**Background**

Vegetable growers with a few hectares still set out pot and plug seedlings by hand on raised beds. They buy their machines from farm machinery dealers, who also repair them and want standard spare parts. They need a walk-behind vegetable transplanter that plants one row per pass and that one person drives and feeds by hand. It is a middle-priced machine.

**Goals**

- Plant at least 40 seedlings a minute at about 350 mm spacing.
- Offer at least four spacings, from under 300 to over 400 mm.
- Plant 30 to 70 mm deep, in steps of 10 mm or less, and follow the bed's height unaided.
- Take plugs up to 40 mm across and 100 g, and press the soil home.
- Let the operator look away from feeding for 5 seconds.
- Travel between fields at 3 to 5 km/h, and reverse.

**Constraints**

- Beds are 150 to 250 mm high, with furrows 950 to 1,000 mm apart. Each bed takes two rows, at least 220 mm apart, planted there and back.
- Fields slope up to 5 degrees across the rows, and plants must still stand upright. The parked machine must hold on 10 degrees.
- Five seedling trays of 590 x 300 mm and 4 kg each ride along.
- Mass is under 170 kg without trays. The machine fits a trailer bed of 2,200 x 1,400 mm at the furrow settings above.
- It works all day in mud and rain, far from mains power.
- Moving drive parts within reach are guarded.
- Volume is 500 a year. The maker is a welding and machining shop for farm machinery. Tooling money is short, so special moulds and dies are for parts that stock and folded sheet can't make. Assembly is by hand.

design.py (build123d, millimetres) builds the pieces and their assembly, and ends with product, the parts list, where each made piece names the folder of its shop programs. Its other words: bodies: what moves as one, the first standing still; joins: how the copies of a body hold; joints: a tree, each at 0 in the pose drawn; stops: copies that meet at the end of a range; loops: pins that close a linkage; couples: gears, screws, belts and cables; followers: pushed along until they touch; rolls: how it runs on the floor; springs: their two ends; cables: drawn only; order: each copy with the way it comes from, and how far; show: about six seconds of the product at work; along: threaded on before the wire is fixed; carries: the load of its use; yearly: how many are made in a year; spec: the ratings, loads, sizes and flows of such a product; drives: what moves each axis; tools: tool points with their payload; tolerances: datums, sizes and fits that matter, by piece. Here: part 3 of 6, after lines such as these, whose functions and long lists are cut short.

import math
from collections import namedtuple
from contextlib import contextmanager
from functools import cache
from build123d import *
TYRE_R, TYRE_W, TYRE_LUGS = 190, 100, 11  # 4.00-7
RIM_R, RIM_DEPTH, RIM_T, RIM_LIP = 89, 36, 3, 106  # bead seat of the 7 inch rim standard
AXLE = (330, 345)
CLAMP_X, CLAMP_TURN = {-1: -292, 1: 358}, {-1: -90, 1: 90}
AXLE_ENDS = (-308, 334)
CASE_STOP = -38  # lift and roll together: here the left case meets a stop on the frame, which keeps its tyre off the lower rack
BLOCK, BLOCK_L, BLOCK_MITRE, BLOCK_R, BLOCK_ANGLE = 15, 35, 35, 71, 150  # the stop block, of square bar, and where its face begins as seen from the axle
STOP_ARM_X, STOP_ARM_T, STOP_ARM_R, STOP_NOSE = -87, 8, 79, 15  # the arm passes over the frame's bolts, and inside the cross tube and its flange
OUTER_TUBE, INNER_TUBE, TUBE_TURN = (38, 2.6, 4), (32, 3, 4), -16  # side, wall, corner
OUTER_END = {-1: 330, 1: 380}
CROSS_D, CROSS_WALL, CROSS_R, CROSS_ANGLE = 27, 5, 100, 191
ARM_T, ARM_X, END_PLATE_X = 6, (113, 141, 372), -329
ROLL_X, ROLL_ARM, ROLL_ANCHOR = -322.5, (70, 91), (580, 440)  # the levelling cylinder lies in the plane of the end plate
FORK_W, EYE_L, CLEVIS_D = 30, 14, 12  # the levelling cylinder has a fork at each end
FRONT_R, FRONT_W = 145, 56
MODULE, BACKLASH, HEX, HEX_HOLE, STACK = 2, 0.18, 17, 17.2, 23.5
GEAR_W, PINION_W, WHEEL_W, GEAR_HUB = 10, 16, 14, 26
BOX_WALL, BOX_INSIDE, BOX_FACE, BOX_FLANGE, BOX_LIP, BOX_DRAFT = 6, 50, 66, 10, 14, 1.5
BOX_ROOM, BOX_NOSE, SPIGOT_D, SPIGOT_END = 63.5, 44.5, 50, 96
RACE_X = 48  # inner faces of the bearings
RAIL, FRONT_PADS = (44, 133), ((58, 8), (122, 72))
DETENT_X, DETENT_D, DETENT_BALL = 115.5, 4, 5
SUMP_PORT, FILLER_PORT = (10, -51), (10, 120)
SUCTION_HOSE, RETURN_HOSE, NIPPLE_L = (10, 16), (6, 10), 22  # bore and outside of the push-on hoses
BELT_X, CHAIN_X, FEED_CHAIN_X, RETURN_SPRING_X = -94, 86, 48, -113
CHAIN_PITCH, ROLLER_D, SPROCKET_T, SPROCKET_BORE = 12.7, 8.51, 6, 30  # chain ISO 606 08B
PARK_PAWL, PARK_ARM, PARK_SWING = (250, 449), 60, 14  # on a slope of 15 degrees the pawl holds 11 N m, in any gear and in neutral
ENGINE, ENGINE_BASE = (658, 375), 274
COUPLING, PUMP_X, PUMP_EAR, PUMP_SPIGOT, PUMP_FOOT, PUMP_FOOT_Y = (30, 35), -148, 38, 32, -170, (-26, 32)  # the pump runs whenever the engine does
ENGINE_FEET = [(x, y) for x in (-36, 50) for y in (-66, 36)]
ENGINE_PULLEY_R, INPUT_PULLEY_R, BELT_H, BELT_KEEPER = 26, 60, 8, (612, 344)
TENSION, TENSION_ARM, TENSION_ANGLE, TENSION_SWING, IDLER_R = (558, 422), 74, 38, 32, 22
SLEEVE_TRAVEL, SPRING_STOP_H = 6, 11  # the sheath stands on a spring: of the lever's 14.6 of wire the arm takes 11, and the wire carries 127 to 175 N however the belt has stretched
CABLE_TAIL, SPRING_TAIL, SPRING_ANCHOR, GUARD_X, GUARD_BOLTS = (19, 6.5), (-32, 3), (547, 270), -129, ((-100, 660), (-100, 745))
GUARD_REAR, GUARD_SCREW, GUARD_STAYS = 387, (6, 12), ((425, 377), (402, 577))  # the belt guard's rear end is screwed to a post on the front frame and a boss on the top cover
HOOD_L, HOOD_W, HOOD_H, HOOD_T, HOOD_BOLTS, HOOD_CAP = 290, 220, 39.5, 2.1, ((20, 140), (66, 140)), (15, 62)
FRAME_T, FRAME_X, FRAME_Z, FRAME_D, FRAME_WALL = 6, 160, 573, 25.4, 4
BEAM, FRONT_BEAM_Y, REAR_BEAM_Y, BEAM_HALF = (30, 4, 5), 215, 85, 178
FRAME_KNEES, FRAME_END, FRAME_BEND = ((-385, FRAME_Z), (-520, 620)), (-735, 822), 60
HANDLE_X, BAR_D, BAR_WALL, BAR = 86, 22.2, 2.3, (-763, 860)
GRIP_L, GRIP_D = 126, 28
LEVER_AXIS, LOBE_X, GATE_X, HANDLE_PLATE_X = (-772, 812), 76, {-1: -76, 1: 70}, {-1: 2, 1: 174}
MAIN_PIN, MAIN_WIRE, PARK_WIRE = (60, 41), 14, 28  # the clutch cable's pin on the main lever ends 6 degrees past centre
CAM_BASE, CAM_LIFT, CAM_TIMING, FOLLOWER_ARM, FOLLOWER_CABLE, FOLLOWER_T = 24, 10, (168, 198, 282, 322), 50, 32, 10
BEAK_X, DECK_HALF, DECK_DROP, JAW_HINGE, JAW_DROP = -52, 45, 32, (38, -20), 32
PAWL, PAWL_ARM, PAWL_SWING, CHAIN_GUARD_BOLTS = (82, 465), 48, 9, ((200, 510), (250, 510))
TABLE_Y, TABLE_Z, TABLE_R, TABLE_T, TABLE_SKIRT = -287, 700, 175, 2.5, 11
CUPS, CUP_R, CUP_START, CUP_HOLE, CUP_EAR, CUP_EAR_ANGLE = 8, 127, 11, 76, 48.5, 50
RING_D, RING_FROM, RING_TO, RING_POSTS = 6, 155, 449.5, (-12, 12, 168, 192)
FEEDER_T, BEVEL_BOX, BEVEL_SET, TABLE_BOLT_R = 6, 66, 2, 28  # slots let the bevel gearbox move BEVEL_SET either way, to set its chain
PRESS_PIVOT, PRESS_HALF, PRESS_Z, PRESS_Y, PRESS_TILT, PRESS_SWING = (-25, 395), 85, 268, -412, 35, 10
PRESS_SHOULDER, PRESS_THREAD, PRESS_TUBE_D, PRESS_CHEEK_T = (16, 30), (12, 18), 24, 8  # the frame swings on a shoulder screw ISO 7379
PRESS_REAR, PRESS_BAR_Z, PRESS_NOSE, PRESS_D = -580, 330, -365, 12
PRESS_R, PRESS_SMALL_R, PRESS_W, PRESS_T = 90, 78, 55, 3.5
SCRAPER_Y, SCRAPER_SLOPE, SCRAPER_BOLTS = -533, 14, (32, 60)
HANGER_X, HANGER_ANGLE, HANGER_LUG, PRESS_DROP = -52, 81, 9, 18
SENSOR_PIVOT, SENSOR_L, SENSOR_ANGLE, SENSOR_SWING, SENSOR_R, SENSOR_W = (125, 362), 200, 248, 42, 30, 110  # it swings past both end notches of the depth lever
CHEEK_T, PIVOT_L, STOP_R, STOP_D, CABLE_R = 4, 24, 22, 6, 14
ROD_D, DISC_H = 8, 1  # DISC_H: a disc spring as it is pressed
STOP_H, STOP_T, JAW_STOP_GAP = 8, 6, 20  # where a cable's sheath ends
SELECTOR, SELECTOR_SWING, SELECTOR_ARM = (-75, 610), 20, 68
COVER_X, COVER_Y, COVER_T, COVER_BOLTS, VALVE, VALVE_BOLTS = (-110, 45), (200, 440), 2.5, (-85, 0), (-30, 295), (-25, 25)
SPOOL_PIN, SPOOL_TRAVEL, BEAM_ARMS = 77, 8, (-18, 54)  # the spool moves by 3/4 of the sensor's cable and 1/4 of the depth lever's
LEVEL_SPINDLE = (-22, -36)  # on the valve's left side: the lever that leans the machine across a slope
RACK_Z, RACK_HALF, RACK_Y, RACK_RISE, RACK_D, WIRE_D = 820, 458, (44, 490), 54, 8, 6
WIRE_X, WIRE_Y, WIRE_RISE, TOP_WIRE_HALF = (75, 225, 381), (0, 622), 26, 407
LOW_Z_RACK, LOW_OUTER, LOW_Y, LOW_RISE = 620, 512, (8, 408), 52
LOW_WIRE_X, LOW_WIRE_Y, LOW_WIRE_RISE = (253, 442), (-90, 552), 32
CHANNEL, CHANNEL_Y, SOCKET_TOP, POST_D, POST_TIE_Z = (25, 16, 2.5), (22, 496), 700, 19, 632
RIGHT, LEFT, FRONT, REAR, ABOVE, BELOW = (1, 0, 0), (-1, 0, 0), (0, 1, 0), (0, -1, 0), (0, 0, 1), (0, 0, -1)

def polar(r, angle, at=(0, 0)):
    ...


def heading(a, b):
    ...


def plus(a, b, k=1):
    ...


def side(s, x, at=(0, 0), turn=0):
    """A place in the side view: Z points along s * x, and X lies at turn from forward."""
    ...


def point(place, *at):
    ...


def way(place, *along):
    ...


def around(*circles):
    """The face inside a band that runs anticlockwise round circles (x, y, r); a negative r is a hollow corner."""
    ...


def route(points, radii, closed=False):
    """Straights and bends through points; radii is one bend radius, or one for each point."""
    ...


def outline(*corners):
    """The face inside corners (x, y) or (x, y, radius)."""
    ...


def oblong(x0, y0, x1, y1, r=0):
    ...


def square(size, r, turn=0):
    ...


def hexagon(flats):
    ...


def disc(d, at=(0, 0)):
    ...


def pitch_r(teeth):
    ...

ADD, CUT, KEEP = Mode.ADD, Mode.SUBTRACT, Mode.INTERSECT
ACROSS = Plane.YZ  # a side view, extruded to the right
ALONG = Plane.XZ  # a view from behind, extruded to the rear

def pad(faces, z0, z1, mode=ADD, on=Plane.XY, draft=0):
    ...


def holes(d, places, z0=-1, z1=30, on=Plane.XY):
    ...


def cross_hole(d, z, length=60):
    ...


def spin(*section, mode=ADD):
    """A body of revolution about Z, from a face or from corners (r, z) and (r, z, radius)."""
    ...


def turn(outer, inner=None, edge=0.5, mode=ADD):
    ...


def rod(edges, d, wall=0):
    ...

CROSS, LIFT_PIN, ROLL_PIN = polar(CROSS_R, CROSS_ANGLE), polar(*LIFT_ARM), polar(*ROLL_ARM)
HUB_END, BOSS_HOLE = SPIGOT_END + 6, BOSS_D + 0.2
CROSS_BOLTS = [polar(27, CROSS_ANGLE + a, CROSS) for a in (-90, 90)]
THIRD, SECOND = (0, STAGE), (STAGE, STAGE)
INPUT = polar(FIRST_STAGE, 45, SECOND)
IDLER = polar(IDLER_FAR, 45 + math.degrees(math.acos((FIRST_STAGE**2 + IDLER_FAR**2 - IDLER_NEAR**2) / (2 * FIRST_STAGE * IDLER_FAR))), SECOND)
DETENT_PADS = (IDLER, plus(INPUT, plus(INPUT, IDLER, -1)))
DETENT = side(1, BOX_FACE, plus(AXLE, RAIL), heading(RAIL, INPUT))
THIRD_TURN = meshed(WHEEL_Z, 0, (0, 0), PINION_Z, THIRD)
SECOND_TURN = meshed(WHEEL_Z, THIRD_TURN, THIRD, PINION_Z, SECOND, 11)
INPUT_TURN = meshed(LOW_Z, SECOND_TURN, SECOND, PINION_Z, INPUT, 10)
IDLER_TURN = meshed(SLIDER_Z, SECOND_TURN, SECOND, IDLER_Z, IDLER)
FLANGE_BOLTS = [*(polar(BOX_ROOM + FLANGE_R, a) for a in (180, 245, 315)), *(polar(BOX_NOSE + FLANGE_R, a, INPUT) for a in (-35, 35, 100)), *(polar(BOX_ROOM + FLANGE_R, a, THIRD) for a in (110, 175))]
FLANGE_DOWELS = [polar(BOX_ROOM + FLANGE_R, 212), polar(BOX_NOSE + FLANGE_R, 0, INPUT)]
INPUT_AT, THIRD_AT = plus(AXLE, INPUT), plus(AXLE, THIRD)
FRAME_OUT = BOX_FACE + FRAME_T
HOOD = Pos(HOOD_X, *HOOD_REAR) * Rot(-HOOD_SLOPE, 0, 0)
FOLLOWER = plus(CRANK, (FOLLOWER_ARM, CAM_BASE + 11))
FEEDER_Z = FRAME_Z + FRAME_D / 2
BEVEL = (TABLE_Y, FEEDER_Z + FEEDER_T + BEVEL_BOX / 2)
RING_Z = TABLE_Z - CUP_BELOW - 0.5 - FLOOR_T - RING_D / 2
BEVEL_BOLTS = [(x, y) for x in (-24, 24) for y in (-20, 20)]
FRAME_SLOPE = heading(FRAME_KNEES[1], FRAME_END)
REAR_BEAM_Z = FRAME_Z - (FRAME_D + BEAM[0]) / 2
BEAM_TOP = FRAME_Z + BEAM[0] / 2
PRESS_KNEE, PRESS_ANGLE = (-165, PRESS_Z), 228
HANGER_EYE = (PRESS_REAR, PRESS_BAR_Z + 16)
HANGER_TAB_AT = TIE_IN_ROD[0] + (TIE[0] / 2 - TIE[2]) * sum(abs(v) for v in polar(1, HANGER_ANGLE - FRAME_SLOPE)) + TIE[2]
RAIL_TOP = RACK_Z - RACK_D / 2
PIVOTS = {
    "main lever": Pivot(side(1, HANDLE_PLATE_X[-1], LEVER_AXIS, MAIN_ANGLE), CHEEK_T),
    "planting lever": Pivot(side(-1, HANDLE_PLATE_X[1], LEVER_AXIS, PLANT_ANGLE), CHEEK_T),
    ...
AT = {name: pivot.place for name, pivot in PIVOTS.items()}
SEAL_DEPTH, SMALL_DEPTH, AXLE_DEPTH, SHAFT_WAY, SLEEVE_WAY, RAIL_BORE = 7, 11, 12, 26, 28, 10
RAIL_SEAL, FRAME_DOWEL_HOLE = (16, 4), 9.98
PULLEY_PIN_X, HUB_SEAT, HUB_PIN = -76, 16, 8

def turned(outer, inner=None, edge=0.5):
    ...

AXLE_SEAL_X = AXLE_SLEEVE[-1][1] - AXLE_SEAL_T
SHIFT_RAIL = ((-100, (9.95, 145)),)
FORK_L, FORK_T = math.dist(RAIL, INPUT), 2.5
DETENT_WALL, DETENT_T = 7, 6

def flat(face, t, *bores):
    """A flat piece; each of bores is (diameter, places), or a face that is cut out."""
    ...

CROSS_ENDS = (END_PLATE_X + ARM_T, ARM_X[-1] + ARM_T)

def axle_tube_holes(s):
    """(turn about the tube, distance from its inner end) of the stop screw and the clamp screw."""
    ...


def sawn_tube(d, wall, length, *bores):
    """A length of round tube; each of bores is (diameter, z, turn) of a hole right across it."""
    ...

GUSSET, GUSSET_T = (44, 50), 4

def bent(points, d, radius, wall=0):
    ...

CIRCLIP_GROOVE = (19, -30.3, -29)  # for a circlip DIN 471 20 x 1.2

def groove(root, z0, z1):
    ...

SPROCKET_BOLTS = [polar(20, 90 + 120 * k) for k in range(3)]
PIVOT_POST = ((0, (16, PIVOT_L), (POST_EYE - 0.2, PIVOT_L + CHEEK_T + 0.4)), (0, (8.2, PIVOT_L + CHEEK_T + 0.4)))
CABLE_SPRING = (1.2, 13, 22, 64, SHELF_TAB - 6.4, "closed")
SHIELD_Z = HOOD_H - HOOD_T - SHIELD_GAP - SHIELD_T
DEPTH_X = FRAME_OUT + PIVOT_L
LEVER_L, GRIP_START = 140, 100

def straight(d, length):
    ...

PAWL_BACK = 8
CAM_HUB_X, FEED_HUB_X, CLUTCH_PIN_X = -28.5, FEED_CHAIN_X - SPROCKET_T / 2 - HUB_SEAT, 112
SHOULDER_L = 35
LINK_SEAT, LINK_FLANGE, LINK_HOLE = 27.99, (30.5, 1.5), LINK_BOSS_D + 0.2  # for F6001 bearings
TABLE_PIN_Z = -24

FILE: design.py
def ring_line():
    """The cup floors ride on it; it ends over the beak, and begins again with a ramp."""
    start, ahead = Vector(polar(CUP_R, RING_FROM)), Vector(polar(1, RING_FROM + 90))
    knee = start - ahead * 8
    tip = knee - (ahead * math.cos(math.radians(35)) + Vector(0, 0, math.sin(math.radians(35)))) * 38
    return [*route([tip, knee, start], 10), Edge.make_three_point_arc(*(polar(CUP_R, a) for a in (RING_FROM, 300, RING_TO)))]


def make_floor_ring():
    with BuildPart() as part:
        rod(ring_line(), RING_D)
    return part.part


RING_POST_L = RING_Z - RING_D / 2 - FEEDER_Z - FEEDER_T


def make_ring_post():
    return straight(ROD_D, RING_POST_L)


# ---------------------------------------------------------------- press wheels
PRESS_START_X, PRESS_TUBE_L = BOX_FACE - PRESS_CHEEK_T - PRESS_D / 2, PRESS_SHOULDER[1] - 0.5
PRESS_TUBE = ((0, (PRESS_TUBE_D, PRESS_TUBE_L)), (0, (PRESS_SHOULDER[0] + 0.2, PRESS_TUBE_L)))
PRESS_LINE = ([*((PRESS_START_X, *polar(r, PRESS_ANGLE, PRESS_PIVOT)) for r in (PRESS_TUBE_D / 2, 75)), (BEAK_X + PRESS_HALF, *PRESS_KNEE),
               *((BEAK_X + s * PRESS_HALF, PRESS_REAR, z) for s, z in ((1, PRESS_Z), (1, PRESS_BAR_Z), (-1, PRESS_BAR_Z), (-1, PRESS_Z))), (BEAK_X - PRESS_HALF, PRESS_NOSE, PRESS_Z)], PRESS_D, 18)
HANGER_ROD = ([(0, 0, 24), (0, 0, 0), (HANGER_TAB_AT + 24, 0, 0)], 8, 8)
PRESS_HUB, PRESS_RIBS, PRESS_LIP = 25, 6, PRESS_R + 2.5


def make_press_frame():
    return bent(*PRESS_LINE)


def make_press_cheek():
    return flat(around((44, 0, 10), (0, 0, 22), (-STOP_R, 0, 10), (0, 0, 22)), PRESS_CHEEK_T, (PRESS_TUBE_D + 0.2, [(0, 0)]), (5.98, [(-STOP_R, 0)]))


def make_press_tube():
    return turned(*PRESS_TUBE)


def make_hanger_rod():
    return bent(*HANGER_ROD)


def make_rod_collar():
    return flat(disc(16), 3, (8.1, [(0, 0)]))


def make_hanger_lug():
    low = PRESS_BAR_Z - HANGER_EYE[1]
    return flat(outline((-8, low + 3), (8, low + 3), (8, 8, 7.9), (-8, 8, 7.9)), CHEEK_T, (8.3, [(0, 0)]), (PRESS_D, [(0, low)]))


def make_stub_plate():
    return flat(outline((-16, 0), (16, 0), (10, PRESS_DROP + 4, 8), (-10, PRESS_DROP + 4, 8)), 6)


def make_scraper_tab():
    return flat(oblong(PRESS_D / 2, -12, 76, 12, 2), 3, (6.6, [(x, 0) for x in SCRAPER_BOLTS]))


def make_scraper_blade():
    return flat(oblong(20, -12, 72, 22, 2), 3, (6.6, [(x, 0) for x in SCRAPER_BOLTS]))


def press_wheel_room():
    """What the core leaves free inside the wheel."""
    floor, slope = PRESS_W - PRESS_T, (PRESS_R - PRESS_SMALL_R) / PRESS_W
    with BuildPart() as part:
        spin((0, 0), (PRESS_R - PRESS_T, 0), (PRESS_R - PRESS_T - slope * floor, floor, 3), (10.6, floor), (10, PRESS_HUB), (0, PRESS_HUB))
        for k in range(PRESS_RIBS):
            web = outline((9, PRESS_HUB + 3), (PRESS_SMALL_R - 12, floor - 9), (PRESS_R - PRESS_T - 3, 4), (PRESS_R, 4), (PRESS_R, PRESS_W), (9, PRESS_W))
            blade = extrude(ACROSS.offset(8) * outline((-0.9, 0), (0.9, 0), (1.4, PRESS_W), (-1.4, PRESS_W)), amount=PRESS_R, dir=(1, 0, 0), mode=Mode.PRIVATE)
            rib = extrude(ALONG * web, amount=3, both=True, mode=Mode.PRIVATE) & blade
            add(rib.rotate(Axis.Z, 360 * k / PRESS_RIBS), mode=CUT)
    return part.part


def press_wheel_windows():
    turns = [360 * (k + 0.5) / PRESS_RIBS for k in range(PRESS_RIBS)]
    return [around((*polar(32, a), 6), (*polar(54, a - 11), 9), (*polar(54, a + 11), 9)) for a in turns]


@cache
def press_wheel_form():
    with BuildPart() as part:
        spin((0, 0), (PRESS_LIP, 0), (PRESS_LIP - 0.2, 3.5), (PRESS_R - 0.8, 4), (PRESS_SMALL_R, PRESS_W, 6), (0, PRESS_W))
    return part.part


def press_wheel_moulding():
    with BuildPart() as part:
        add(press_wheel_form())
        add(press_wheel_room(), mode=CUT)
        pad(press_wheel_windows(), PRESS_W - PRESS_T - 1, PRESS_W + 1, CUT, draft=-1.5)
        pad(disc(11.8), PRESS_HUB, PRESS_W, CUT, draft=0.6)
    return part.part


def make_press_wheel():
    with BuildPart() as part:
        add(press_wheel_moulding())
        holes(12.2, [(0, 0)], 0, PRESS_W)
    return part.part


# ---------------------------------------------------------------- racks
RACK_MIDDLE, LOW_MIDDLE, LOW_WIRE_MIDDLE = (sum(ys) / 2 for ys in (RACK_Y, LOW_Y, LOW_WIRE_Y))


def there_and_back(half):
    """A line that is symmetric in y, from its rear half."""
    return [*half, *((x, -y, z) for x, y, z in half[::-1])]


RACK_HOOP = (there_and_back([(0, RACK_Y[0] - RACK_MIDDLE, 0), (RACK_HALF, RACK_Y[0] - RACK_MIDDLE, 0), (RACK_HALF, RACK_Y[0] - RACK_MIDDLE + 4, RACK_RISE)]), RACK_D, 14)
TRAY_CURL = (WIRE_RISE - WIRE_D, 12, 8)  # each end curls up and back under the top wire: height, reach past it, overlap
TRAY_WIRE = ([(0, WIRE_Y[k] + s * y, z) for k, s in ((0, -1), (1, 1)) for y, z in [(-TRAY_CURL[2], TRAY_CURL[0]), (TRAY_CURL[1], TRAY_CURL[0]), (TRAY_CURL[1], 0)][::-s]], WIRE_D, 8)
TOP_WIRE = ([(s * x, 0, z) for s in (-1, 1) for x, z in [(TOP_WIRE_HALF - 20, -30), (TOP_WIRE_HALF, -30), (TOP_WIRE_HALF, 0)][::-s]], WIRE_D, 10)
HOOP_X, HOOP_RISE = FRAME_X + (CHANNEL[0] + RACK_D) / 2, RAIL_TOP - RACK_D / 2 - LOW_Z_RACK
LOW_HOOP = (there_and_back([(HOOP_X, -1, HOOP_RISE), *((x, LOW_Y[0] - LOW_MIDDLE + y, z) for x, y, z in ((HOOP_X, 0, HOOP_RISE), (HOOP_X, 0, 0), (LOW_OUTER, 0, 0), (LOW_OUTER, 6, LOW_RISE)))]), RACK_D, 14)
LOW_WIRE = (there_and_back([(LOW_WIRE_X[0], -1, 0), *((LOW_WIRE_X[k], LOW_WIRE_Y[0] - LOW_WIRE_MIDDLE, z) for k, z in ((0, 0), (0, LOW_WIRE_RISE), (1, LOW_WIRE_RISE), (1, 0)))]), WIRE_D, 9)
MARKER = ([(0, FRONT_BEAM_Y - 8, 0), (0, 20, 0), (0, 20, -48)], 5, 8)
STAY_L = RACK_Y[1] - RACK_Y[0] - RACK_D
POST_FOOT, POST_BOLT_Z = 630, 685
POST_TOP = RAIL_TOP - CHANNEL[2]
POST_SOCKET = (25.4, 3, SOCKET_TOP - BEAM_TOP, (6.5, POST_BOLT_Z - BEAM_TOP, 0))
POST = (POST_D, 2, POST_TOP - 2 - POST_FOOT, (6.5, POST_BOLT_Z - POST_FOOT, 0))
POST_PLUG = ((-14, (POST_D - 4.1, -2), (POST_D, 0)), (-14, (6, 0)))
POST_TIE = (22.2, 2, 2 * FRAME_X - POST_SOCKET[0])

RAIL_TIE = (16, 1.6, 2 * FRAME_X - CHANNEL[0])


def make_rack_hoop():
    return bent(*RACK_HOOP)


def make_tray_wire():
    return bent(*TRAY_WIRE)


def make_top_wire():
    return bent(*TOP_WIRE)


def make_stay_wire():
    return straight(WIRE_D, STAY_L)


def make_lower_hoop():
    return bent(*LOW_HOOP)


def make_lower_wire():
    return bent(*LOW_WIRE)


def make_marker_wire():
    return bent(*MARKER)


def make_rack_rail():
    w, h, wall = CHANNEL
    with BuildPart() as part:
        pad(oblong(-w / 2, 0, w / 2, h), 0, CHANNEL_Y[1] - CHANNEL_Y[0])
        pad(oblong(wall - w / 2, wall, w / 2 - wall, h), 0, CHANNEL_Y[1] - CHANNEL_Y[0], CUT)
        holes(6.6, [(0, FRONT_BEAM_Y - CHANNEL_Y[0])], -5, 1, ALONG)
    return part.part


def make_rail_tie():
    return sawn_tube(*RAIL_TIE)


def make_post_socket():
    return sawn_tube(*POST_SOCKET)


def make_post_tie():
    return sawn_tube(*POST_TIE)


def make_rack_post():
    return sawn_tube(*POST)


def make_post_plug():
    return turned(*POST_PLUG)


# ---------------------------------------------------------------- standard parts
HEADS = {5: (8, 3.5), 6: (10, 4), 8: (13, 5.3), 10: (16, 6.4), 12: (18, 7.5)}  # across flats, height
LOCK_NUTS = {5: (4.7, 6.2), 6: (5.2, 7), 8: (6.8, 9.2), 10: (8.4, 11.4), 12: (10.8, 14.4)}  # height of the hexagon, overall
WASHER_T = 1.6
BEARINGS = {"F6001": (12, 17.1, 28, 8), "608": (8, 12.5, 22, 7), "6202": (15, 21.4, 35, 11), "6005": (25, 32, 47, 12), "6204": (20, 28.6, 47, 14), "CSK20": (20, 28.6, 47, 14)}


def shank(d, length):
    spin((0, 0), (0, -length), (d / 2 - 0.6, -length), (d / 2, 0.6 - length), (d / 2, 0))


@cache
def bolt(d, length):
    with BuildPart() as part:
        pad(hexagon(HEADS[d][0]), 0, HEADS[d][1])
        shank(d, length)
    return part.part


@cache
def cap_screw(length):
    with BuildPart() as part:
        spin((0, 0), (6.5, 0), (6.5, 7.2), (5.8, 8), (0, 8))
        pad(hexagon(6), 3.6, 8, CUT)
        shank(8, length)
    return part.part


@cache
def pan_screw(d, length, head, high, point=0.6):
    with BuildPart() as part:
        spin((0, -length), (max(d / 2 - point, 0.4), -length), (d / 2, point - length), (d / 2, 0), (head / 2, 0), (head / 2, high / 2), (0.3 * head, high), (0, high))
        pad([oblong(-2.2, -0.5, 2.2, 0.5), oblong(-0.5, -2.2, 0.5, 2.2)], high - 2, high, CUT)
    return part.part


@cache
def lock_nut(d):
    (flats, _), (high, overall) = HEADS[d], LOCK_NUTS[d]
    with BuildPart() as part:
        pad(hexagon(flats), 0, high)
        spin((0, high), (0.47 * flats, high), (0.4 * flats, overall), (0, overall))
        holes(d, [(0, 0)])
    return part.part


@cache
def ring(bore, outside, width):
    return turned((0, (outside, width)), (0, (bore, width)), 0.3 * (width > 3))


@cache
def dowel(d, length):
    return turned((0, (d, length)), edge=0.1 * d)


def inner_ring(name):
    bore, shoulder, _, width = BEARINGS[name]
    return ring(bore, shoulder, width)


def outer_ring(name):
    _, shoulder, outside, width = BEARINGS[name]
    return ring(shoulder + 0.6, outside, width)


BALL_TRACK = 23


def make_flanged_outer():
    _, shoulder, outside, width = BEARINGS["F6001"]
    return turned((0, LINK_FLANGE, (outside, width)), (0, (shoulder + 0.6, 1.9), (BALL_TRACK + 0.1, width - 1.9), (shoulder + 0.6, width)), 0.3)


def make_flanged_inner():
    bore, shoulder, _, width = BEARINGS["F6001"]
    return turned((0, (shoulder, 2), (BALL_TRACK, width - 2), (shoulder, width)), (0, (bore, width)), 0.3)


E_CLIPS = {5: (11, 0.7), 8: (16, 1), 10: (20, 1.2)}  # DIN 6799, by the groove's diameter: outside, thickness
PIN_GROOVES, PIN_PLAY = {6: 5, 12: 10}, 0.3


@cache
def e_clip(d):
    return flat(disc(E_CLIPS[d][0]), E_CLIPS[d][1], (d, [(0, 0)]), oblong(0, -0.4 * d, 2 * d, 0.4 * d))


@cache
def clevis_pin(d, grip):
    root, end = PIN_GROOVES[d], -grip - PIN_PLAY
    with BuildPart() as part:
        turn((end - 4, (d - 0.04, 0), (1.5 * d, d / 4)), edge=0.4)
        groove(root, end - E_CLIPS[root][1] - 0.05, end)
    return part.part


def make_circlip():
    root, z0, z1 = CIRCLIP_GROOVE
    with BuildPart() as part:
        pad([disc(root + 3.8, (-0.7, 0)), oblong(9, -4.5, 13.5, 4.5, 1.5)], 0, z1 - z0 - 0.1)
        holes(root, [(0, 0)])
        holes(2, [(11.3, -2.6), (11.3, 2.6)])
        pad(oblong(0, -0.7, 15, 0.7), 0, 2, CUT)
    return part.part


def make_shoulder_screw():
    with BuildPart() as part:
        turn((-SHOULDER_L - 13, (8, -SHOULDER_L), (9.97, 0), (16, 7)), edge=0.4)
        pad(hexagon(5), 3, 7, CUT)
    return part.part


def make_guard_screw():
    with BuildPart() as part:
        pad(hexagon(HEADS[GUARD_SCREW[0]][0]), 0, 6.6)
        turn((0, (14.2, 1.5)))
        shank(*GUARD_SCREW)
    return part.part


def make_press_pivot_screw():
    (d, length), (size, tail) = PRESS_SHOULDER, PRESS_THREAD
    with BuildPart() as part:
        turn((-length - tail, (size, -length), (d - 0.03, 0), (24, 11)), edge=0.2)
        pad(hexagon(8), 5, 11, CUT)
    return part.part


def make_press_pivot_nut():
    size = PRESS_THREAD[0]
    return flat(hexagon(HEADS[size][0]), LOCK_NUTS[size][0], (size, [(0, 0)]))


def make_set_screw():
    with BuildPart() as part:
        shank(5, 5)
        pad(hexagon(2.5), -2, 0, CUT)
    return part.part


def make_thin_nut():
    return flat(hexagon(16), 5, (10, [(0, 0)]))


@cache
def chain(small, large, length):
    """Two rows of side plates, joined over the tips of the teeth."""
    band = lambda grow: around((0, 0, pitch_r(small) + grow), (length, 0, pitch_r(large) + grow))
    slope = math.degrees(math.asin((pitch_r(large) - pitch_r(small)) / length))
    with BuildPart() as part:
        pad(band(6), -7.5, 7.5)
        pad(band(-5.7), -8, 8, CUT)
        pad(band(4.3), -3.9, 3.9, CUT)
        for s in (-1, 1):
            run = Plane(Rot(0, 0, s * slope))
            pad([oblong(x, s * pitch_r(small) - 8, x + 7, s * pitch_r(small) + 8) for x in (CHAIN_PITCH * k for k in range(1, int(length / CHAIN_PITCH) - 1))], -3.9, 3.9, CUT, run)
    return part.part


def make_belt():
    """Cogged V-belt of section AX, which runs on pulleys down to 56; its slack is where the idler presses it in."""
    far, pressed = math.dist(ENGINE, INPUT_AT), polar(TENSION_ARM, TENSION_ANGLE - TENSION_SWING, TENSION)
    idler = polar(math.dist(ENGINE, pressed), heading(ENGINE, pressed) - heading(ENGINE, INPUT_AT))
    band = lambda grow: around((0, 0, ENGINE_PULLEY_R + grow), (*idler, grow - BELT_H - IDLER_R - 0.1), (far, 0, INPUT_PULLEY_R + grow))
    with BuildPart() as part:
        pad(band(BELT_H), -6.2, 6.2)
        pad(band(0), -7, 7, CUT)
        chamfer([e for e in part.edges() if abs(abs(e.center().Z) - 6.2) < 0.01 and band(1).is_inside(e @ 0.5 - Vector(0, 0, e.center().Z))], 2.6)
    return part.part


def pulley(r, hub_end):
    spin((7.5, -9), (r + BELT_H, -9), (r + BELT_H, -6.5), (r + 2.8, -6.3), (r, -3.7), (r, 3.7), (r + 2.8, 6.3), (r + BELT_H, 6.5), (r + BELT_H, 9), (17, 9), (17, hub_end), (7.5, hub_end))


def make_input_pulley():
    with BuildPart() as part:
        pulley(INPUT_PULLEY_R, 26)
        cross_hole(5.1, PULLEY_PIN_X - BELT_X, 20)
    return part.part


KEY_TOP, SET_SCREW_AT = 9.5, 8


def make_coupling():
    with BuildPart() as part:
        turn((0, COUPLING), (0, (15, 17), (12, COUPLING[1])))
        pad(oblong(0, -2.5, KEY_TOP + 0.3, 2.5), 0, 17, CUT)
        pad(oblong(0, -2, 7.8, 2), 17, COUPLING[1], CUT)
        holes(5, [(0, SET_SCREW_AT)], 0, 20, ACROSS)
    return part.part


def make_engine_pulley():
    with BuildPart() as part:
        pulley(ENGINE_PULLEY_R, 22)
        pad(oblong(0, -2.5, 9.8, 2.5), -9, 22, CUT)  # keyway for a 5 x 5 key
    return part.part


def make_engine():
    """Drawn from the underside of its base, straight below the shaft."""
    axis = (0, ENGINE[1] - ENGINE_BASE)
    with BuildPart() as part:
        pad(oblong(-52, -80, 66, 52, 8), 0, 14)
        pad(oblong(-70, 14, 66, 160, 40), -52, 72, on=ACROSS)
        pad(disc(50, axis), -62, -50, on=ACROSS)
        pad(oblong(-22, -32, 42, 32, 10), 150, 232)  # cylinder and head
        for z in range(166, 226, 9):
            pad(oblong(-40, -46, 60, 46, 12), z, z + 3)  # fins
        pad(disc(184, axis), 72, 118, on=ACROSS, draft=6)  # fan housing
        pad(disc(132, axis), 118, 150, on=ACROSS, draft=12)  # recoil starter
        pad(oblong(58, 90, 116, 166, 20), -45, 60, on=ACROSS)  # muffler in its guard
        pad(oblong(-128, 140, -58, 214, 10), 42, 100, on=ACROSS)  # air cleaner and carburettor
        pad([disc(14, p) for p in HOOD_BOLTS], -25, SHIELD_Z, on=Plane(Pos(0, -ENGINE[0], -ENGINE_BASE) * HOOD))
        holes(6, HOOD_BOLTS, SHIELD_Z - 16, SHIELD_Z, Plane(Pos(0, -ENGINE[0], -ENGINE_BASE) * HOOD))
        holes(8, ENGINE_FEET, 0, 13)
        holes(15.1, [axis], -63, -20, ACROSS)
    return part.part


def make_engine_shaft():
    with BuildPart() as part:
        turn((BELT_X - 25, (15, BELT_X + 22), (22, -62.5), (15, -21)))
        pad(oblong(5, -2.5, KEY_TOP, 2.5), BELT_X - 23, BELT_X + 18)  # its key
    return part.part


def make_fuel_tank():
    with BuildPart() as part:
        pad(oblong(-58, -140, 36, -52, 16), 160, 272)
        fillet(part.edges().group_by(Axis.Z)[-1], 12)
        pad(oblong(-26, -54, 20, -46), 175, 214)  # stay to the cylinder
        pad(disc(34, HOOD_CAP), 0, HOOD_H - 6, on=Plane(Pos(0, -ENGINE[0], -ENGINE_BASE) * HOOD))
    return part.part


def make_fuel_cap():
    with BuildPart() as part:
        spin((0, 0), (22, 0), (22, 13, 3), (0, 13))
    return part.part


def make_pump():
    ears = [(s * PUMP_EAR, 0) for s in (-1, 1)]
    with BuildPart() as part:
        pad(around((*ears[0], 10), (0, 0, 28), (*ears[1], 10), (0, 0, 28)), 0, 8)
        turn((-5, (PUMP_SPIGOT, 0), (54, 50)), (-5, (12.1, 35), (0, 50)), 1)
        holes(12.1, [(0, 0)])
        holes(22.2, [(0, 0)], 14.8, 25.2)
        holes(9, ears)
    return part.part


def make_pump_shaft():
    with BuildPart() as part:
        turn((-26, (12, 15), (22, 25), (12, 34.9)))
        pad(oblong(4, -2, 7.5, 2), -24, -11)  # its key
    return part.part


DETENT_SEAT = math.sqrt((DETENT_BALL**2 - DETENT_D**2) / 4) + SHIFT_RAIL[0][1][0] / 2  # of the ball's centre from the rail's axis, in a hole


def make_detent():
    """Drawn from under its head; the spring inside presses with 30 N."""
    with BuildPart() as part:
        pad(hexagon(13), 0, 10)
        shank(8, DETENT_WALL + DETENT_T - 5.6)
        holes(DETENT_BALL + 0.1, [(0, 0)], -10, 7)
    return part.part


def make_detent_ball():
    with BuildPart() as part:
        Sphere(DETENT_BALL / 2)
    return part.part


def make_hose_nipple():
    with BuildPart() as part:
        pad(hexagon(17), 0, 6)
        turn((-12, (12, 0), (RETURN_HOSE[0], NIPPLE_L)))
        holes(4, [(0, 0)], -12, NIPPLE_L)
    return part.part


def make_suction_strainer():
    with BuildPart() as part:
        pad(hexagon(17), 0, 6)
        turn((-50, (10, -12), (12, 0), (SUCTION_HOSE[0], NIPPLE_L)))
        holes(7.5, [(0, 0)], -50, NIPPLE_L)
    return part.part


def plug(vent):
    with BuildPart() as part:
        pad(hexagon(17), 0, 7)
        shank(12, 12)
        if vent:
            holes(4, [(0, 0)], -12, 5)
            cross_hole(2, 3.5)
    return part.part


def make_valve():
    with BuildPart() as part:
        pad(oblong(-30, -40, 30, 40, 4), -50, 0)
        holes(6, [(0, y) for y in VALVE_BOLTS], -14, 0)
        holes(10.05, [(0, -40)], -30, 41, ALONG)
        holes(8.05, [LEVEL_SPINDLE], -31, -12, ACROSS)
    return part.part


def make_level_lever():
    with BuildPart() as part:
        rod(route([(0, 0, -17), (0, 0, 66), (62, 0, 66)], 12), 8)
        with Locations((62, 0, 66)):
            Sphere(10)
    return part.part


def cylinder_barrel(outside, length, rod_d, eye_w):
    with BuildPart() as part:
        turn((36, (outside, length)), (36, (0, 40), (rod_d + 0.05, length)), 2)
        pad(outline((-13, -13, 12.9), (13, -13, 12.9), (13, 37), (-13, 37)), -eye_w / 2, eye_w / 2, on=ACROSS)
        cross_hole(12.1, 0)
    return part.part


def cylinder_rod(d, length, eye_w):
    with BuildPart() as part:
        pad(disc(26), -eye_w / 2, eye_w / 2, on=ACROSS)
        pad(disc(d), 8, length)
        cross_hole(12.1, 0)
    return part.part


def fork(depth):
    """A clevis round the pin's axis, X; its slot ends depth above that axis."""
    pad(outline((-13, -13, 12.9), (13, -13, 12.9), (13, depth + 10), (-13, depth + 10)), -FORK_W / 2, FORK_W / 2, on=ACROSS)
    pad(oblong(-EYE_L / 2 - 0.2, -14, EYE_L / 2 + 0.2, 14), -14, depth, CUT)
    cross_hole(CLEVIS_D + 0.1, 0)


def make_level_cylinder():
    with BuildPart() as part:
        turn((40, (38, 166)), (40, (0, 44), (16.05, 166)), 2)
        fork(33)
    return part.part


def make_level_piston_rod():
    with BuildPart() as part:
        pad(disc(16), 48, 174)
        fork(40)
    return part.part


def make_planting_clutch():
    """Wrap spring clutch; the pawl catches the step of its stop collar. The falling beak pulls the crank on with up to 2 N m:
    an anti-overrun spring between the hubs holds that, so the beak keeps step with the ground.
    In reverse that spring slips, and the one-way bearing beside it keeps the beak and the turntable still."""
    with BuildPart() as part:
        turn((73, (28, 78), (SPROCKET_BORE - 0.1, CHAIN_X + SPROCKET_T / 2), (50, 104), (34, 122)), (73, (20, 122)))
        spiral = [Edge.make_three_point_arc(polar(36, 90), polar(32, 10), polar(26, -100)), Edge.make_three_point_arc(polar(26, -100), polar(26, 180), polar(26, 90)), Edge.make_line(polar(26, 90), polar(36, 90))]
        pad(Face(Wire(spiral)), 94, 102)
        holes(20, [(0, 0)], 90, 110)
        holes(5, SPROCKET_BOLTS, CHAIN_X + SPROCKET_T / 2, 101)
        cross_hole(5.1, CLUTCH_PIN_X)
    return part.part


def make_bevel_gearbox():
    half = BEVEL_BOX / 2
    with BuildPart() as part:
        pad(square(BEVEL_BOX, 6), -half, half)
        pad(square(44, 4), -22, 24, CUT)
        holes(18.1, [(0, 0)], 0, half)
        holes(15.1, [(0, 0)], 0, half, ACROSS)
        holes(6, BEVEL_BOLTS, -half, 10 - half)
    return part.part


def make_bevel_input():
    with BuildPart() as part:
        turn((10, (18, 21.8), (15, FEED_CHAIN_X + SPROCKET_T / 2 + HUB_SEAT)))
        cross_hole(4.98, FEED_CHAIN_X + SPROCKET_T / 2 + HUB_SEAT - HUB_PIN)
    return part.part


def make_bevel_output():
    with BuildPart() as part:
        turn((9.2, (42, 23.8), (17.98, TABLE_Z - BEVEL[1] - 2)))
        cross_hole(4.98, TABLE_Z + TABLE_PIN_Z - BEVEL[1])
    return part.part


def make_rear_tyre():
    half = TYRE_W / 2
    with BuildPart() as lug:
        pad(outline((12, -6), (6, -11), (-8, -5), (-27, 16), (-40, 36), (-50, 60), (-30, 60), (-21, 36), (-9, 16)), 128, TYRE_R, on=ACROSS, draft=3)
        pad(outline((134, -half), (200, -half), (200, half + 2), (148, half + 2), (134, half - 14)), -80, 80, KEEP, ALONG)
        for angle, z, r, lean in ((-5, 18, TYRE_R - 1.2, 9), (-10, 42, TYRE_R - 6.5, 15)):
            split(bisect_by=Plane(Rot(0, 0, angle) * Pos(r, 0, z) * Rot(0, 90 - lean, 0)), keep=Keep.BOTTOM)
    with BuildPart() as part:
        wall = [(RIM_R, RIM_DEPTH, 7), (RIM_LIP, RIM_DEPTH + 3), (126, half, 24), (162, half - 2, 20), (TYRE_R - 18, 20, 30)]
        spin((RIM_R - 1, 0), *wall, *((r, -z, *rest) for r, z, *rest in wall[::-1]))
        add([(lug.part.mirror(Plane.XY) if k % 2 else lug.part).rotate(Axis.Z, 180 * k / TYRE_LUGS - 90) for k in range(2 * TYRE_LUGS)])
    return part.part


def make_front_tyre():
    half, seat = FRONT_W / 2, FRONT_R - 48
    with BuildPart() as part:
        spin((seat, -17), (seat + 20, -half, 16), (FRONT_R, -half + 2, 20), (FRONT_R, half - 2, 20), (seat + 20, half, 16), (seat, 17))
        for z in (-15, -6, 6, 15):
            spin((FRONT_R - 5, z - 1), (FRONT_R + 1, z - 1), (FRONT_R + 1, z + 1), (FRONT_R - 5, z + 1), mode=CUT)
        pad([oblong(FRONT_R - 4, -1, FRONT_R + 1, 1).rotate(Axis.Z, 7.5 * k) for k in range(48)], -half, half, CUT)  # tread blocks
    return part.part


def make_front_wheel():
    seat = FRONT_R - 48
    half = [(6, 15), (18, 15), (22, 2), (seat - 8, 2), (seat - 4, 20), (seat + 7, 24), (seat + 7, 21), (seat, 17)]
    with BuildPart() as part:
        spin(*half, *((r, -z) for r, z in half[::-1]))
    return part.part


STRETCH = 0.97  # rubber grips are bored to this fraction of their seat


def make_handle_grip():
    r, bore = GRIP_D / 2, STRETCH * BAR_D / 2
    with BuildPart() as part:
        spin((bore, 0), (r + 0.5, 0), (r + 0.5, 4), (r + 2, 4, 1), (r + 2, 8, 1), (r, 8), (r, GRIP_L - 8), (r + 1.5, GRIP_L - 6.5, 1), (r + 1.5, GRIP_L, 2), (0, GRIP_L), (0, GRIP_L - 4), (bore, GRIP_L - 4))
        for k in range(12):
            starts = [(11 + 26.5 * j, 19) for j in range(4)] if k % 2 else [(11, 6), *((24 + 26.5 * j, 19) for j in range(3)), (103.5, 6)]
            pad([around((0, z + 2.2, 2.2), (0, z + 2.2 + run, 2.2)) for z, run in starts], r - 1, r + 1.2, on=ACROSS.rotated((0, 0, 30 * k)), draft=10)
    return part.part


def knob(bore, depth, *outside):
    spin((STRETCH * bore / 2, 0), *outside, (0, outside[-1][1]), (0, depth), (STRETCH * bore / 2, depth))


def make_lever_grip():
    with BuildPart() as part:
        knob(8, LEVER_L - GRIP_START, (6, 0, 1), (8.2, 22, 40), (9, 58, 2.5))
    return part.part


def make_free_lever_grip():
    with BuildPart() as part:
        knob(8, 42, (8, 0, 2), (9.5, 10, 10), (9.5, 54, 3))
        pad([disc(2, polar(9.8, 36 * k)) for k in range(10)], 12, 50, CUT)
    return part.part


def make_selector_knob():
    with BuildPart() as part:
        knob(10, 62, (7, 0, 1), (11, 50, 20), (18.5, 66, 14), (17, 90, 14))
    return part.part


def make_depth_knob():
    with BuildPart() as part:
        spin((0, 0), (8, 0), (12, 40, 10), (12, 56, 9), (0, 56))
        pad(oblong(-4.85, -1.9, 4.85, 1.9), 0, 30, CUT)
    return part.part


THROTTLE_SCREWS = [(0, -16), (0, 16)]


def throttle_clamp(z0, z1):
    pad(around((0, -16, 6), (0, 16, 6)), z0, z1)
    pad(disc(30), -8, 8, on=ACROSS)
    pad(square(60, 1), *sorted((z0, math.copysign(40, z1))), KEEP)


def make_throttle():
    with BuildPart() as part:
        throttle_clamp(0.5, 10)
        spin((0, 10), (16, 10), (16, 21, 2), (0, 21))
        pad(disc(9, (9, 16)), -24, 0, on=ACROSS)  # cable outlet
        cross_hole(BAR_D, 0)
        holes(6.1, [(0, 0)], 13, 21)
        holes(9.5, [(0, 0)], 13, 15)  # room for the head that keeps the lever on
        holes(5, THROTTLE_SCREWS, 0, 9)
    return part.part


def make_throttle_strap():
    with BuildPart() as part:
        throttle_clamp(-0.5, -5)
        cross_hole(BAR_D, 0)
        holes(5.5, THROTTLE_SCREWS, -20, 0)
        holes(10.5, THROTTLE_SCREWS, -20, -5)
    return part.part


def make_throttle_lever():
    with BuildPart() as part:
        spin((0, -7.8), (4.5, -7.8), (4.5, -6.1), (3, -6.1), (3, 0), (11, 0), (11, 6, 2), (5, 6), (5, 7.5, 1), (0, 7.5))
        pad([oblong(-2.5, -0.6, 2.5, 0.6), oblong(-0.6, -2.5, 0.6, 2.5)], 6, 8, CUT)
        pad(outline((6, -5), (22, -3, 8), (60, -4, 2), (60, 4, 2), (22, 3, 8), (6, 5)), 0, 5)
        pad(oblong(28, -4, 60, 2, 1), -8, 0)
        pad([oblong(x, -5.5, x + 2.5, -3) for x in range(31, 58, 5)], -8, 4)
    return part.part


def make_cable_adjuster():
    """A hollow screw with its lock nut, which stands on z = 0."""
    with BuildPart() as part:
        pad(disc(8), -5, 8)
        pad(hexagon(11), 0, 3)
        pad(hexagon(10), 5, 8)
        holes(5.4, [(0, 0)], -5, 8)
    return part.part


GUIDE_L = 55


def make_cable_guide():
    """End of a push-pull cable: the rigid rod on its core slides in this tube."""
    with BuildPart() as part:
        pad(disc(8), -5, 0)
        pad(hexagon(11), 0, 3)
        pad(disc(9.5), 3, GUIDE_L)
        holes(5.4, [(0, 0)], -5, GUIDE_L)
    return part.part


SPLITTER_L, SPLITTER_PORT = 46, 3.5


def make_cable_splitter():
    """Two sheaths end in its cap; inside, either wire draws the slider that carries the third."""
    with BuildPart() as part:
        pad(disc(8), -5, 3)
        pad(hexagon(11), 0, 3)
        pad(disc(18), 3, SPLITTER_L)
        holes(5, [(0, 0)], -5, 6)
        holes(15, [(0, 0)], 6, SPLITTER_L - 3)
        holes(5.4, [(-SPLITTER_PORT, 0), (SPLITTER_PORT, 0)], 6, SPLITTER_L)
    return part.part


def make_panel_body():
    return turned((-16, (10, 0), (18, 3)), (-16, (0, -10), (5.05, 3)))


def make_choke_knob():
    with BuildPart() as part:
        spin((0, -9), (2.5, -9), (2.5, 3), (5, 3), (4.5, 14), (8, 16), (8, 21, 1.5), (0, 21))
    return part.part


def make_stop_switch_knob():
    with BuildPart() as part:
        spin((0, -9), (2.5, -9), (2.5, 3), (10.5, 3), (10, 11, 1.5), (0, 11))
        pad(oblong(-13, -2.5, 13, 2.5, 2), 4, 16, draft=5)
    return part.part


def make_starter_grip():
    with BuildPart() as part:
        pad(outline((-26, 30, 3), (-10, 24, 6), (-7, 14), (7, 14), (10, 24, 6), (26, 30, 3), (26, 41, 3), (-26, 41, 3)), -8, 8, on=ALONG)
        spin((0, 0), (8.5, 0, 3), (8, 26), (0, 26))
        pad([oblong(-22, y - 0.6, 22, y + 0.6) for y in (-4, 0, 4)], 40, 42, CUT)
        holes(4, [(0, 0)], -1, 20)
    return part.part


def make_valve_spool():
    with BuildPart() as part:
        pad(disc(10), 0, SPOOL_PIN + 7)
        pad([oblong(-6, 0, 6, 6), oblong(-6, -6, 6, -CHEEK_T)], SPOOL_PIN - 9, SPOOL_PIN + 7, CUT)
        holes(5.2, [(0, SPOOL_PIN)], -6, 6, ALONG)
    return part.part


def make_sensor_roller():
    with BuildPart() as part:
        spin((5.1, 0), (SENSOR_R, 0, 4), (SENSOR_R, SENSOR_W, 4), (5.1, SENSOR_W), (5.1, SENSOR_W - 14), (SENSOR_R - 3, SENSOR_W - 4), (SENSOR_R - 3, 4), (5.1, 14))
    return part.part


# ---------------------------------------------------------------- the machine, in the order in which it is put together
PLACES, BODIES, JOINS, ORDER = {}, {"frame": []}, [], []
BENCH = [ORDER]  # the lists of steps that are open
SIDES, OUT = {-1: "left", 1: "right"}, {-1: LEFT, 1: RIGHT}
HOME, FLIP, HALF_TURN = Location(), Rot(180, 0, 0), Rot(0, 0, 180)


def up(z):
    return Pos(0, 0, z)


def stand(piece, body, place):
    """Gives a copy of the piece its place and its body, and returns its name."""
    PLACES.setdefault(piece, []).append(place)
    BODIES.setdefault(body, []).append(name := f"{piece}-{len(PLACES[piece])}")
    return name


def carried(body, piece):
    """The copy of a piece that a body carries."""
    return next(c for c in BODIES[body] if c.rpartition("-")[0] == piece)


def step(copies, come, travel):
    """come is a direction, a list of moves from the place outward, or how a band is laid on."""
    how = {"in_place": come} if isinstance(come, str) else {"path": come} if isinstance(come, list) else {"from": [round(v, 4) for v in come], "travel": travel}
    BENCH[-1].append({"put": copies, **(how if BENCH[-1] else {})})


def join(name, joins):
    JOINS.extend([name, other, kind] for kind, others in joins.items() for other in ([others] if isinstance(others, str) else others))


def fit(piece, body, place, come=1, travel=60, **joins):
    """One copy, put in one step; with come = 1 or -1 it comes along its own Z."""
    step([name := stand(piece, body, place)], way(place, 0, 0, come) if come in (1, -1) else come, travel)
    join(name, joins)
    return name


def unit(parts, come, travel=60):
    """The parts (piece, body, place) of a bought unit, put in one step."""
    step(names := [stand(*part) for part in parts], come, travel)
    return names


@contextmanager
def group(name, come, travel=200):
    BENCH.append([])
    yield
    steps = BENCH.pop()
    BENCH[-1].append({"group": name, "steps": steps})
    step([f"@{name}"], come, travel)


def screw(d, length, body, place, *then):
    """then: further moves, where it can't come straight from outside."""
    return fit(f"Bolt M{d}x{length}", body, place, [way(place, 0, 0, length + 5), *then] if then else 1, length + 5)


def on_washer(d, length, body, place):
    fit("Washer M8" if d == 8 else "Wide washer", body, place, 1, 15)
    return screw(d, length, body, place * up(WASHER_T))


def nut(d, body, place):
    return fit(f"Lock nut M{d}", body, place, 1, 25)


def bolt_through(d, length, body, place, grip, *then):
    name = screw(d, length, body, place, *then)
    nut(d, body, place * up(-grip) * FLIP)
    return name


def cross_pin(d, length, body, place, shaft):
    """A dowel along the place's X, pressed into shaft."""
    return fit(f"Pin {d}x{length}", body, place * Rot(0, 90, 0) * up(-length / 2), 1, length + 10, press=shaft)


def pinned(d, grip, body, place, *then):
    """A clevis pin whose head lies on place, and its E-clip."""
    root = PIN_GROOVES[d]
    fit(f"Clevis pin {d}x{grip}", body, place, [way(place, 0, 0, grip + 8), *then] if then else 1, grip + 8)
    fit(f"E-clip {root}", body, place * up(-grip - PIN_PLAY - E_CLIPS[root][1]), way(place, -1, 0, 0), 18)


def on_post(name, on, piece, place):
    fit("Pivot post", on, AT[name])
    fit(piece, name, place, way(AT[name], 0, 0, 1), 20)
    on_washer(8, 40, on, AT[name] * up(PIVOT_POST[0][-1][1]))


def bearing(kind, place, housing, shaft, come=1, travel=40):
    """housing and shaft are (body, the copy that the ring is pressed to, if any)."""
    names = unit([(f"Bearing {kind} outer", housing[0], place), (f"Bearing {kind} inner", shaft[0], place)], way(place, 0, 0, come), travel)
    for name, (_, seat) in zip(names, (housing, shaft)):
        join(name, {"press": seat} if seat else {})
    return names


def lever_hub(name, body=None):
    cheek = fit("Lever cheek", body or name, AT[name])
    fit("Pivot tube", body or name, AT[name] * up(CHEEK_T), weld=cheek)
    return cheek


def stop_pin(name, cheek):
    return fit("Pin 6x8", name, AT[name] * Pos(-STOP_R, 0, -CHEEK_T), -1, 20, press=cheek)


FRICTION = {}  # for each lever that stays where it is set: the two copies that hold it


def pivot_bolt(name, on, rubbed=None, height=PIVOT_L + CHEEK_T, length=45):
    """A lever that is height wide has 0.5 of end play; or a disc spring presses on the piece rubbed, and the lever stays where it is set (1.8 N m)."""
    if rubbed:
        FRICTION[name] = [fit("Disc spring", on, AT[name] * up(height), 1, 15), carried(name, rubbed)]
    top = height + (DISC_H if rubbed else 0.5)
    bolt_through(8, length, on, AT[name] * up(top), top + PIVOTS[name].plate)

def fit_gearbox():
    # Liquid gasket seals the halves, and thread sealant the bolts in the pads; neither is listed as a join
    shafts = {"third shaft": (THIRD_AT, THIRD_TURN), "second shaft": (plus(AXLE, SECOND), SECOND_TURN), "input shaft": (INPUT_AT, INPUT_TURN), "axle": (AXLE, 0)}
    row = lambda body, k, s=1: side(s, (k - 2) * STACK, *shafts[body])
    seats = lambda s, half: [bearing("6005" if body == "axle" else "6202", side(s, s * RACE_X, at), ("frame", half), (body, None), -1) for body, (at, _) in shafts.items()]
    left = fit("Left gearbox half", "frame", side(1, 0, AXLE))
    for p in FLANGE_DOWELS:
        fit("Pin 6x20", "frame", side(1, -BOX_FLANGE, plus(AXLE, p)), press=left)
    rings, shimmed = seats(-1, left), ("third shaft", "second shaft")
    idler = plus(AXLE, IDLER)
    with group("reverse idler", RIGHT):
        place = side(-1, GEAR_W - 2 * STACK - 0.1, idler, IDLER_TURN)
        wheel = fit("Reverse idler", "reverse idler", place)
        fit("Idler bush", "reverse idler", place * up(0.4), press=wheel)
    fit("Idler pin", "frame", side(-1, GEAR_W - 2 * STACK, idler), RIGHT, press=left)
    sleeves = {-1: fit("Axle sleeve", "axle", side(-1, 0, AXLE), RIGHT, 120, press=rings[-1][1])}
    for body in shimmed:
        fit("Shim", body, row(body, 0, -1), RIGHT)
    for body in ("third shaft", "second shaft", "input shaft"):
        fit(body.capitalize(), body, row(body, 2), RIGHT, 120)
    with group("axle", RIGHT, 330):
        axle = fit("Axle", "axle", row("axle", 2))
        fit("Gear spacer", "axle", row("axle", 1), LEFT, 330)
        cross_pin(5, 24, "axle", row("axle", 1.5) * Rot(0, 0, 90), axle)
        fit("Gear spacer", "axle", row("axle", 0), LEFT, 330)
    on = lambda piece, body, *at: fit(piece, body, row(body, *at), RIGHT, 400 if body == "axle" else 150)
    on("Reverse gear", "second shaft", 0)
    on("Gear spacer", "third shaft", 0)
    on("Gear spacer", "third shaft", 1)
    on("Planting gear", "second shaft", 1)
    on("Gear spacer", "axle", 2)
    on("Pinion", "second shaft", 2)
    on("Gear wheel", "third shaft", 2)
    on("Pinion", "third shaft", 3)
    on("Gear wheel", "axle", 3)
    with group("shift", RIGHT, 170):
        rail_at = plus(AXLE, RAIL), heading(RAIL, INPUT)
        with group("shift rail", RIGHT):
            rail = fit("Shift rail", "shift rail", side(1, 0, *rail_at))
            fit("Shift fork", "shift rail", side(1, STACK - GEAR_W - 0.2 - FORK_T, *rail_at), RIGHT, 90, weld=rail)
            fit("Fork finger", "shift rail", side(1, STACK + 0.2, *rail_at), RIGHT, 90, weld=rail)
        fit("Sliding gear", "sliding gear", row("input shaft", 2), (0, *polar(1, rail_at[1])))
    on("Transport gear", "second shaft", 4, -1)
    for body in shimmed:
        on("Shim", body, 4)
    sleeves[1] = fit("Axle sleeve", "axle", side(1, 0, AXLE), RIGHT, 330)
    with group("right half", RIGHT, 350):
        right = fit("Right gearbox half", "frame", side(1, 0, AXLE))
        join(sleeves[1], {"press": seats(1, right)[-1][1]})
    for p in FLANGE_BOLTS:
        screw(6, 20, "frame", side(-1, -BOX_FLANGE, plus(AXLE, p)))
    fit("Oil seal 15x26", "frame", side(-1, 6 - BOX_FACE, INPUT_AT), press=left)
    for s, half in ((-1, left), (1, right)):
        fit("Oil seal 15x26", "frame", side(s, s * (BOX_FACE - 6), THIRD_AT), press=half)
        fit("Oil seal 10x16", "frame", side(s, s * (BOX_FACE - RAIL_SEAL[1]), plus(AXLE, RAIL)), 1, 90, press=half)
        fit("Oil seal 25x35", "frame", side(s, s * (SPIGOT_END - SEAL_DEPTH), AXLE), 1, 260, press=half)
        fit("Axle seal", "axle", side(s, s * AXLE_SEAL_X, AXLE), 1, 260, press=[sleeves[s], axle])
    for s, p, plug, nipple in ((1, SUMP_PORT, "Drain plug", "Suction strainer"), (-1, FILLER_PORT, "Breather plug", "Hose nipple")):
        fit(plug, "frame", side(s, s * BOX_FACE, plus(AXLE, p)), 1, 17)
        fit(nipple, "frame", side(-s, -s * BOX_FACE, plus(AXLE, p)))
    fit("Detent bracket", "frame", DETENT)
    for p in DETENT_PADS:
        screw(8, 20, "frame", side(1, BOX_FACE + DETENT_T, plus(AXLE, p)))
    unit([("Detent", "frame", PLUNGER * up(DETENT_WALL + DETENT_T)), ("Detent ball", "detent ball", PLUNGER * up(DETENT_SEAT))], way(PLUNGER, 0, 0, 1), 14)


PLUNGER = DETENT * up(DETENT_X - BOX_FACE) * Rot(0, 90, 0)  # on the shift rail's axis; Z points to the detent


def tube_face(s, angle, z):
    """On the axle tube's outside, with Z out of it."""
    return side(s, s * HUB_END, AXLE, TUBE_TURN) * Rot(0, 0, angle) * Pos(OUTER_TUBE[0] / 2, 0, z) * Rot(0, 90, 0)


def clamp_place(s):
    return tube_face(s, *axle_tube_holes(s)[1]) * up((INNER_TUBE[0] - OUTER_TUBE[0]) / 2) * Rot(0, 0, CLAMP_TURN[s])


def weld_axle_tube(s, body):
    hub = fit("Swing hub", body, side(s, 0, AXLE))
    tube = fit(f"{SIDES[s].capitalize()} axle tube", body, side(s, s * HUB_END, AXLE, TUBE_TURN), weld=hub)
    return hub, tube


def finish_axle_tube(s, body, hub, tube):
    for hole in axle_tube_holes(s):
        fit("Clamp boss", body, tube_face(s, *hole), weld=tube)
    fit("Bush", body, side(s, s * (BOX_FACE + 0.5), AXLE), -1, press=hub)


def fit_swing_frame():
    with group("swing frame", [[AXLE_ENDS[1] - BOX_FACE + 4, 0, 0], [0, -200, 0]]):
        hub, tube = weld_axle_tube(1, "lift")
        arms = [fit("Swing arm", "lift", side(1, x, AXLE), 1, 280, weld=tube) for x in ARM_X]
        cross = fit("Cross tube", "lift", side(1, CROSS_ENDS[0] + 1, plus(AXLE, CROSS)), -1, 300, weld=arms)
        fit("Cross flange", "lift", side(1, CROSS_ENDS[0], AXLE), -1, weld=cross)
        gusset = Plane((ARM_X[-1], *polar(CROSS_R - CROSS_D / 2, CROSS_ANGLE, AXLE)), x_dir=LEFT, z_dir=(0, *polar(1, CROSS_ANGLE + 90)))
        fit("Arm gusset", "lift", Location(gusset) * up(-GUSSET_T / 2), -1, weld=[arms[-1], cross])
        finish_axle_tube(1, "lift", hub, tube)


def fit_left_axle_tube():
    with group("left axle tube", LEFT, 260):
        hub, tube = weld_axle_tube(-1, "level")
        fit("Stop arm", "level", side(1, STOP_ARM_X, AXLE, BLOCK_ANGLE - CASE_STOP), LEFT, 260, weld=hub)
        arm = fit("Roll arm", "level", side(1, 8 - OUTER_END[-1], AXLE), LEFT, weld=tube)
        fit("Eye sleeve", "level", side(1, ROLL_X, plus(AXLE, ROLL_PIN)), LEFT, weld=arm)
        fit("Tube ring", "level", side(1, -OUTER_END[-1], AXLE), LEFT, weld=tube)
        finish_axle_tube(-1, "level", hub, tube)
    with group("end plate", LEFT, 60):
        plate = fit("End plate", "lift", side(1, END_PLATE_X, AXLE))
        fit("Eye sleeve", "lift", side(1, ROLL_X, ROLL_ANCHOR), RIGHT, weld=plate)
        fit("Ring bush", "lift", side(1, END_PLATE_X, AXLE), LEFT, press=plate)
    for p in CROSS_BOLTS:
        screw(10, 16, "lift", side(-1, END_PLATE_X, plus(AXLE, p)))


# Where a control cable's sheath ends: the hole, the normal of what carries the stop, the way to the lever, and that carrier
SELECTOR_PLATE, FREE_PLATE = AT["selector"], AT["free lever"] * Rot(0, 0, SELECTOR_SWING)
PARK_SEAT = (-FRAME_OUT - PIVOT_L - CHEEK_T / 2, PARK_PAWL[0] - PAWL_BACK, PARK_PAWL[1] + PARK_ARM)
PAWL_SEAT = (DEPTH_X + CHEEK_T / 2, PAWL[0] - PAWL_BACK, PAWL[1] + PAWL_ARM)
STOPS = {
    "tension arm": ((-FRAME_OUT - SPRING_STOP_H, TENSION[0] + CABLE_TAIL[0], 335), LEFT, ABOVE, "Left front plate-1"),
    "main lever": ((HANDLE_PLATE_X[-1] + MAIN_WIRE, *polar(92, FRAME_SLOPE + 180, FRAME_END)), RIGHT, (0, *polar(1, 160)), "Left frame tube-1"),
    "planting lever": ((HANDLE_PLATE_X[1] - STOP_H, -726, 790), LEFT, REAR, "Handle plate-2"),
    "raise": ((HANDLE_PLATE_X[1] - STOP_H, -729, 818), LEFT, (0, *polar(1, 162)), "Handle plate-2"),
    "selector": ((-BEAM_HALF - PIVOT_L - CHEEK_T / 2, REAR_BEAM_Y - (BEAM[0] - STOP_T) / 2, REAR_BEAM_Z), LEFT, REAR, "Rear beam-1"),
    "free lever": (point(FREE_PLATE, -33, -12, STOP_H), RIGHT, way(FREE_PLATE, 1, 0, 0), "Lever plate-2"),
    **{jaw: ((STOP_H - BOX_FACE, 110, FOLLOWER[1] + FOLLOWER_CABLE + s * JAW_STOP_GAP / 2), RIGHT, FRONT, "Left side plate-1") for jaw, s in (("front jaw", 1), ("rear jaw", -1))},
    "sensor arm": ((SPRING_STOP_H - BOX_FACE, 178, 390), RIGHT, (0, -0.6, -0.8), "Left side plate-1"),
    **{name: ((VALVE[0] + x, FRONT_BEAM_Y - 7, BEAM_TOP - BEAM[0] - STOP_H), BELOW, FRONT, "Front beam-1") for name, x in zip(("valve spool", "sensor input", "depth input"), (0, *BEAM_ARMS))},
    "parking pawl": (plus(PARK_SEAT, REAR, CABLE_SPRING[4] + STOP_T / 2), LEFT, FRONT, "Left side plate-1"),
    "pawl": (plus(PAWL_SEAT, REAR, CABLE_SPRING[4] + STOP_T / 2), RIGHT, FRONT, "Right side plate-1"),
    "depth lever": ((DEPTH_X + CHEEK_T / 2, 192, 536), RIGHT, REAR, "Right side plate-1"),
}
STOP_PIECES = {"main lever": "Clutch cable stop", "tension arm": "Spring stop", "sensor arm": "Sensor spring stop"} | dict.fromkeys(("selector", "pawl", "parking pawl", "depth lever"), "Tall cable stop")
SHEATH_ENDS = {"pawl": "Cable splitter", "selector": "Cable guide"}
SLEEVES = {"tension arm": "cable sleeve", "sensor arm": "sensor sleeve"}  # sheaths that stand on a spring; the sensor's gives once the spool is at its end
